We keep losing orders from people who wind transformers for switch-mode power supplies, because we can't sell them an ETD39 core. I'd like you to design the core half: one part, sold singly, that a customer pushes into each end of a wound coil former and clips shut. Any half has to work with any other. Plan on a million halves a year, leaving the works at no more than 0.40 euro each.

It must fit the parts they already stock, to IEC 61185 (now IEC 63093-6). The former has a round 13.0 mm bore, is up to 28.4 mm long, and has flanges up to 29.1 mm across, for which the standard wants a 29.3 mm circle kept clear. The core may be 38.2 to 40 mm long and 12.8 mm deep at most. The clips take a closed pair 39.2 to 40.0 mm high and press with 20 to 60 N. Customers' winding designs count on an ungapped pair giving 2,250 to 3,750 nH per turn squared. Each half must allow 4.5 V a turn (sine wave, rms) at 100 kHz without passing 0.1 T peak in any cross-section. A pair should lose no more than 2.5 W at that duty and 100 °C. It works from -40 to 125 °C. People press these together by hand and with jigs, so a half resting on its outer legs should take 100 N on the middle of its back. Chips are judged to IEC 60424.

We're an ordinary soft-magnetics works: grinding and lapping, tape winding, extrusion, kilns with controlled atmosphere, powder preparation, presses, moulding and coating, with lamination stampers and toolmakers nearby.

The designer's answer:

## What the winding asks of the core

For a sine wave, rms voltage per turn is 4.44 × frequency × peak flux density × area. For 4.5 V at 100 kHz and 0.1 T, every section of the flux path needs 4.5 / (4.44 × 100,000 × 0.1) = 101 mm². That must hold on the smallest piece the kiln delivers. Fired ceramic, the loosest candidate, holds about 2%, so I allow ±0.7 mm on the circle between the legs and ±0.3 mm on post and depth. Length gets only ±0.6 mm, because of the 40 mm limit.

There are two mechanical cases. The clips send up to 60 N through the legs. The 100 N push bends the back between the legs, and that governs.

## Which material can reach 2,250 nH

The flux loop of a pair is about 92 mm long. With some 123 mm² of section, 2,250 nH needs an effective permeability near 1,350.

| Choice | Option | Result |
|---|---|---|
| Material | **Manganese-zinc power ferrite** | Permeability about 2,300, low eddy loss without laminations |
| | Iron powder | Permeability about 100 gives under 200 nH |
| | Nickel-zinc ferrite | Grades permeable enough lose their magnetism near 125 °C |
| | Steel laminations | Too lossy at 100 kHz; a plain stack gives no round post |
| Post | **Round, 12.5 mm** | 122.7 mm² |
| | Square, 12.5 mm over its corners | 78 mm², 3.5 V a turn |
| Inner leg face | **Hollow, on a circle about the post** | 103 mm² for both legs at worst |
| | Flat | 96 mm² at worst, even at the longest length allowed: 4.3 V |
| Forming | **Dry pressing and sintering** | Near final shape in one stroke |
| | Grinding from a fired block | Cuts away 38% of the block with diamond |
| | Extruding and slicing | One constant profile, so no round post |
| | Moulding with binder | Slow binder burn-out from a 12.5 mm thick post |

## Post, legs and back share one flux

**Post.** At 12.5 ±0.3 mm, the largest post is 12.8 mm and still enters the 13.0 mm bore. The core is also 12.5 mm deep, so the post is as wide as the body.

**Legs.** The circle between them is 30.2 mm. A 30 mm circle would stay at 29.3 mm after ±0.7 mm of scatter, but the root fillets would narrow it to about 29.15 mm at the former's end. With a length of 39.4 mm, each leg is 4.6 mm thick in the middle and thicker towards its tips. Its section is 61.3 mm², so two legs match the post. A 39.2 mm core would leave more room under the 40 mm limit, but its thinnest legs would drop to about 100 mm², below the 101 needed.

**Back.** The half is 19.8 mm high and the window 14.6 mm, which leaves 5.2 mm of back. Each side of the post has 62.9 mm² of back, 125.9 mm² together. A deeper window would give more copper space than a standard former can use.

**Mass.** (122.7 + 122.6) mm² × 14.6 mm + 62.9 mm² × 39.4 mm is about 6,060 mm³. At 4.8 g/cm³ that is 29 g.

## Keeping air out of the joint

An inductance of 3,000 nH on 122.7 mm² is equivalent to 4π × 10⁻⁷ × 122.7 × 10⁻⁶ / (3 × 10⁻⁶) m = 0.051 mm of air in the loop. So hundredths of a millimetre matter. Another 0.1 mm of real air, easily left by fired faces, would bring a pair to about 1,000 nH.

The post and both legs therefore end in one open plane and are ground in one pass, to Ra 0.8. Each face lies within ±0.005 mm of the mating plane, which rests on both legs. Two halves at that limit leave 0.01 mm, and the pair gives 3,000 × 0.051 / 0.061, about 2,510 nH.

## A shape the die can release

A million a year is about 170 an hour over 6,000 working hours, which pays for a carbide die. The powder is pressed along the post, with separate punch levels for legs and window floors. There are no undercuts or cross holes.

- The back's long sides are straight for the lowest 1 mm, where the punch enters the die. Above that they lean in 6°, so they release as the piece moves out.
- The hollow would meet the flat side of a leg in a 65° edge, weak in both tool and piece. A 1 mm bevel at 45° replaces it with corners of about 114° and 135°, and the inner one is rounded R0.3.
- Outer corners are R0.9 and the long edges of the window floors R0.8.
- Root fillets are R0.3, where post and legs meet the back. They must stay small. With the shallowest window a centred former comes within 0.1 mm of each floor. There the fillet makes the largest post 12.95 mm, still inside the 13.0 mm bore.

| Surface of the one piece | Material | Process | What it asks of the shape |
|---|---|---|---|
| Whole body | MnZn ferrite | Dry pressed, then sintered near 1,300 °C | Similar sections, root fillets, a flat underside to stand on; die larger for about 15% shrinkage |
| Post and leg ends | same | Wet ground together with a diamond wheel, edges then brushed | About 0.3 mm of stock; nothing else reaching that plane |
| Floors, sides, ends, underside | same | Left as fired | Play towards former and clips |

Grinding only three faces, and using no coat, insert or second piece, is how the design aims at the 0.40 euro. There are no bought parts.

## How the customer closes a pair

The former is wound first. The ground faces are cleaned, a half goes into each end until the legs meet, the legs are lined up, and the clips snap on. The bore guides the posts and the legs are the stop. Former and tape provide the insulation, since the ferrite conducts slightly.

## Check against the brief

- **Former, length and bore:** met. Smallest clear length is 2 × 14.3 = 28.6 mm against 28.4; largest post 12.8 mm, or 12.95 mm over the root fillet at the end of a centred former, in 13.0.
- **Former, 29.3 mm circle:** met. The smallest circle is 29.5 mm, and with the shallowest window the root fillets leave 29.5 − 0.15 = 29.35 mm at the end of a centred former.
- **Depth:** met, at most 12.8 mm, with no margin left.
- **Length:** to be tested. At ±0.6 mm it is 38.8 to 40.0 mm, which uses up the 40 mm allowed. Trial firings must show that it holds ±0.6 mm before the die is cut, since a full 2% would make it 40.2 mm. If it doesn't, every half must be gauged and those outside sorted out.
- **Clip height:** met, 39.2 to 40.0 mm a pair.
- **Any half with any other:** not shown yet. All halves are alike and meet on flat faces, but the joint and the inductance below must also hold for the worst pair.
- **4.5 V a turn:** met in every section of a half up to its brushed edges, with 5.4 V at nominal size and 4.6 V with the thinnest legs. At the joint it isn't met yet: brushing, or halves that sit out of line, can take the contact below 101 mm², as below.
- **2,250 to 3,750 nH:** to be tested on production halves. The full 0.01 mm step together with permeability 25% low would give only about 2,000 nH, so such halves must be sorted out.
- **2.5 W a pair:** to be tested. I set 0.95 W a half as the limit, which asks the powder for 0.95 W / 6.06 cm³ = 157 mW/cm³.
- **-40 to 125 °C:** to be tested. The grade's Curie point is above 215 °C.
- **60 N clamp:** to be tested. The legs see only 60 N / 122.6 mm² = 0.5 MPa, but a clip that bears on the middle of the back bends it with 0.6 of the next load.
- **100 N on the back:** to be tested. Beside the post, 50 N × 11 mm over a section modulus of 53 mm³ gives about 10 MPa, or 13 MPa with the thinnest back of 4.7 mm, and the small root fillet raises that locally.
- **IEC 60424 chips:** to be tested. Grinding leaves sharp edges and hands close these pairs, so every half is brushed after grinding until its edges no longer cut, and none ships without that. Brushing costs contact area. The thinnest two legs have under 2 mm² to spare along some 64 mm of edge, so losing more than about 0.02 mm all round takes their joint below 101 mm². The contact lost has to be measured and counted at the joint, and the scatter on length, circle and depth narrowed to make up for it, or halves with thin legs sorted out.
- **0.40 euro:** not costed. Pressing near final shape and grinding three faces in one pass serve it; brushing the edges adds to it. Powder, pressing, firing, grinding, brushing and sorting have to be priced before release.

The line-up of the halves stays open. The play in the bore lets two halves sit up to 0.5 mm out of line at nominal size, which takes about 12 mm² off the contact at the legs. With the smallest posts it can be 0.8 mm, which with the thinnest legs leaves about 84 mm², or 3.7 V a turn at 0.1 T, unless the clips square the halves up. At 4.5 V that contact carries 0.1 × 101 / 84 = 0.12 T, though each half's own sections stay within 0.1 T up to its brushed edges. Customers must therefore be told to line up the legs before clipping. That alone isn't enough, as the thinnest legs can spare less than 0.1 mm of offset: they must be made thicker by closer tolerances, and a jig or clip found that holds the halves in line. An ungapped core suits transformers; a choke needs its post ground shorter.

design.py (build123d, millimetres) builds the pieces and their assembly, and ends with product, the parts list, where each made piece names the folder of its shop programs. Its other words: bodies: what moves as one, the first standing still; order: each copy with the way it comes from, and how far; part_of: the larger machine; carries: the load of its use; yearly: how many are made in a year; spec: the ratings, loads, sizes and flows of such a product; tools: tool points with their payload; tolerances: datums, sizes and fits that matter, by piece.

FILE: design.py
"""ETD39 core half in manganese-zinc power ferrite, ungapped, standing on its back."""
from math import radians, sqrt, tan

from build123d import *


# Faces that mate with the ETD39 coil former, clips and second half (IEC 61185)
LENGTH = 39.4  # 38.2 to 40; the two legs together have the post's section, 123 mm2
DEPTH = 12.5
HEIGHT = 19.8  # post and legs end in one plane
POST_D = 12.5  # enters the former's bore of 13.0
WINDOW_D = 30.2  # 29.3 at least beside the root fillets too, to clear the former's flanges
WINDOW_H = 14.6  # 28.4 at least for a pair, to clear the former's length
FACE_STEP = 0.005  # the most that a ground face lies above or below the mating plane

# Back
BACK_H = HEIGHT - WINDOW_H  # above a plain, flat underside
BACK_LAND = 1  # straight band above the underside, flush with post and legs
BACK_DRAFT = 6
BACK_W = DEPTH + 2 * BACK_LAND * tan(radians(BACK_DRAFT))  # before the sides are flattened
BACK_EDGE_R = 0.8
ROOT_R = 0.3
FLOOR_X = (POST_D + WINDOW_D) / 4  # middle of a window floor

# Outer legs
CORNER_R = 0.9
TIP_BEVEL = 1  # at 45 degrees
TIP_R = 0.3
TIP_Y = DEPTH / 2 - TIP_BEVEL
TIP_X = sqrt((WINDOW_D / 2) ** 2 - TIP_Y ** 2)
LEG_X = (LENGTH + WINDOW_D) / 4  # middle of a leg's mating face


def make_core_half(height=HEIGHT):
    """Back, round post and two hollow legs; before grinding, post and legs are taller."""
    with BuildPart() as core:
        # Back, with drafted sides and rounded edges along the window floors
        with BuildSketch(Plane.YZ) as back:
            Trapezoid(BACK_W, BACK_H, 90 - BACK_DRAFT, align=(Align.CENTER, Align.MIN))
            fillet(back.vertices().group_by(Axis.Y)[-1], BACK_EDGE_R)
        extrude(amount=LENGTH / 2, both=True)

        # Outer legs, hollow about the post, with a bevel that runs out from each tip
        bevel_end_y = TIP_Y + LENGTH / 2 - TIP_X
        with BuildSketch() as legs:
            with BuildLine():
                hollow = ThreePointArc((TIP_X, -TIP_Y), (WINDOW_D / 2, 0), (TIP_X, TIP_Y))
                Polyline(hollow @ 1, (LENGTH / 2, bevel_end_y), (LENGTH / 2, -bevel_end_y), hollow @ 0)
            make_face()
            fillet(legs.vertices().group_by(Axis.X)[0], TIP_R)
            mirror(about=Plane.YZ)
        extrude(amount=height)

        # Centre post
        Cylinder(POST_D / 2, height, align=(Align.CENTER, Align.CENTER, Align.MIN))

        # Root fillets, wherever post and legs meet the back
        fillet(core.edges().filter_by_position(Axis.Z, ROOT_R, BACK_H + ROOT_R), ROOT_R)

        # Flat sides of the legs and the band below the draft, and rounded outer corners
        with BuildSketch():
            RectangleRounded(LENGTH, DEPTH, CORNER_R)
        extrude(amount=height, mode=Mode.INTERSECT)
    return core.part


if __name__ == "__main__":
    core_half = make_core_half()
    assembly = Compound(children=[
        Location((0, 0, 0)) * core_half,  # Core half-1
    ])

product = {
    "name": "ETD39 ferrite core half",
    "yearly": 1000000,
    "part_of": "switch-mode power transformer",
    "pieces": {
        "Core half": {"folder": "core_half", "material": "ceramic ferrite MnZn", "finish": "dark grey ferrite"},
    },
    "bodies": {"core": ["Core half-1"]},
    "order": [{"put": ["Core half-1"]}],
    "carries": [{"on": ["Core half-1"], "newtons": 60}],
    "tolerances": {
        "Core half": {
            # A: the mating plane, across both legs; B: the post; C: a side
            "datums": [[LEG_X, 0, HEIGHT], [POST_D / 2, 0, HEIGHT / 2], [LEG_X, -DEPTH / 2, HEIGHT / 2]],
            "features": [
                *[{"at": [x, 0, HEIGHT], "place": FACE_STEP, "ra": 0.8} for x in (-LEG_X, 0, LEG_X)],  # ground faces, edges brushed
                *[{"at": [x, 0, BACK_H], "place": 0.3} for x in (-FLOOR_X, FLOOR_X)],  # window floors, as fired
                {"at": [0, 0, 0], "place": 0.2},  # underside, as fired
                *[{"at": [x, 0, HEIGHT / 2], "place": 0.3} for x in (-LENGTH / 2, LENGTH / 2)],  # ends, as fired
                {"at": [LEG_X, DEPTH / 2, HEIGHT / 2], "place": 0.3},  # side opposite C, as fired
                {"at": [POST_D / 2, 0, HEIGHT / 2], "size": [-0.3, 0.3]},  # post, as fired
                {"at": [WINDOW_D / 2, 0, HEIGHT / 2], "size": [-0.7, 0.7]},  # circle between the legs, as fired
            ],
        },
    },
    "spec": {
        "size": [LENGTH, DEPTH, HEIGHT],
        "grams": 29,
        "mates": [["Core half-1", "ETD core 39"]],
        "swap": {"pull": [0, 0, -1], "grip": "Core half-1", "live": False, "tools": True},
        "al_nh": [2250, 3750],  # limits for a pair clamped at 40 N: 10 turns, 1 kHz, 0.25 V, 25 C
        "hz": 100000,
        "watts_lost": 0.95,  # limit for one half, at 100 mT and 100 C
        "cooling": "AN",
        "celsius": [-40, 125],  # working range
        "loads": [{"on": "Core half-1", "newtons": 100, "way": [0, 0, -1], "at": [0, 0, HEIGHT]}],
    },
}
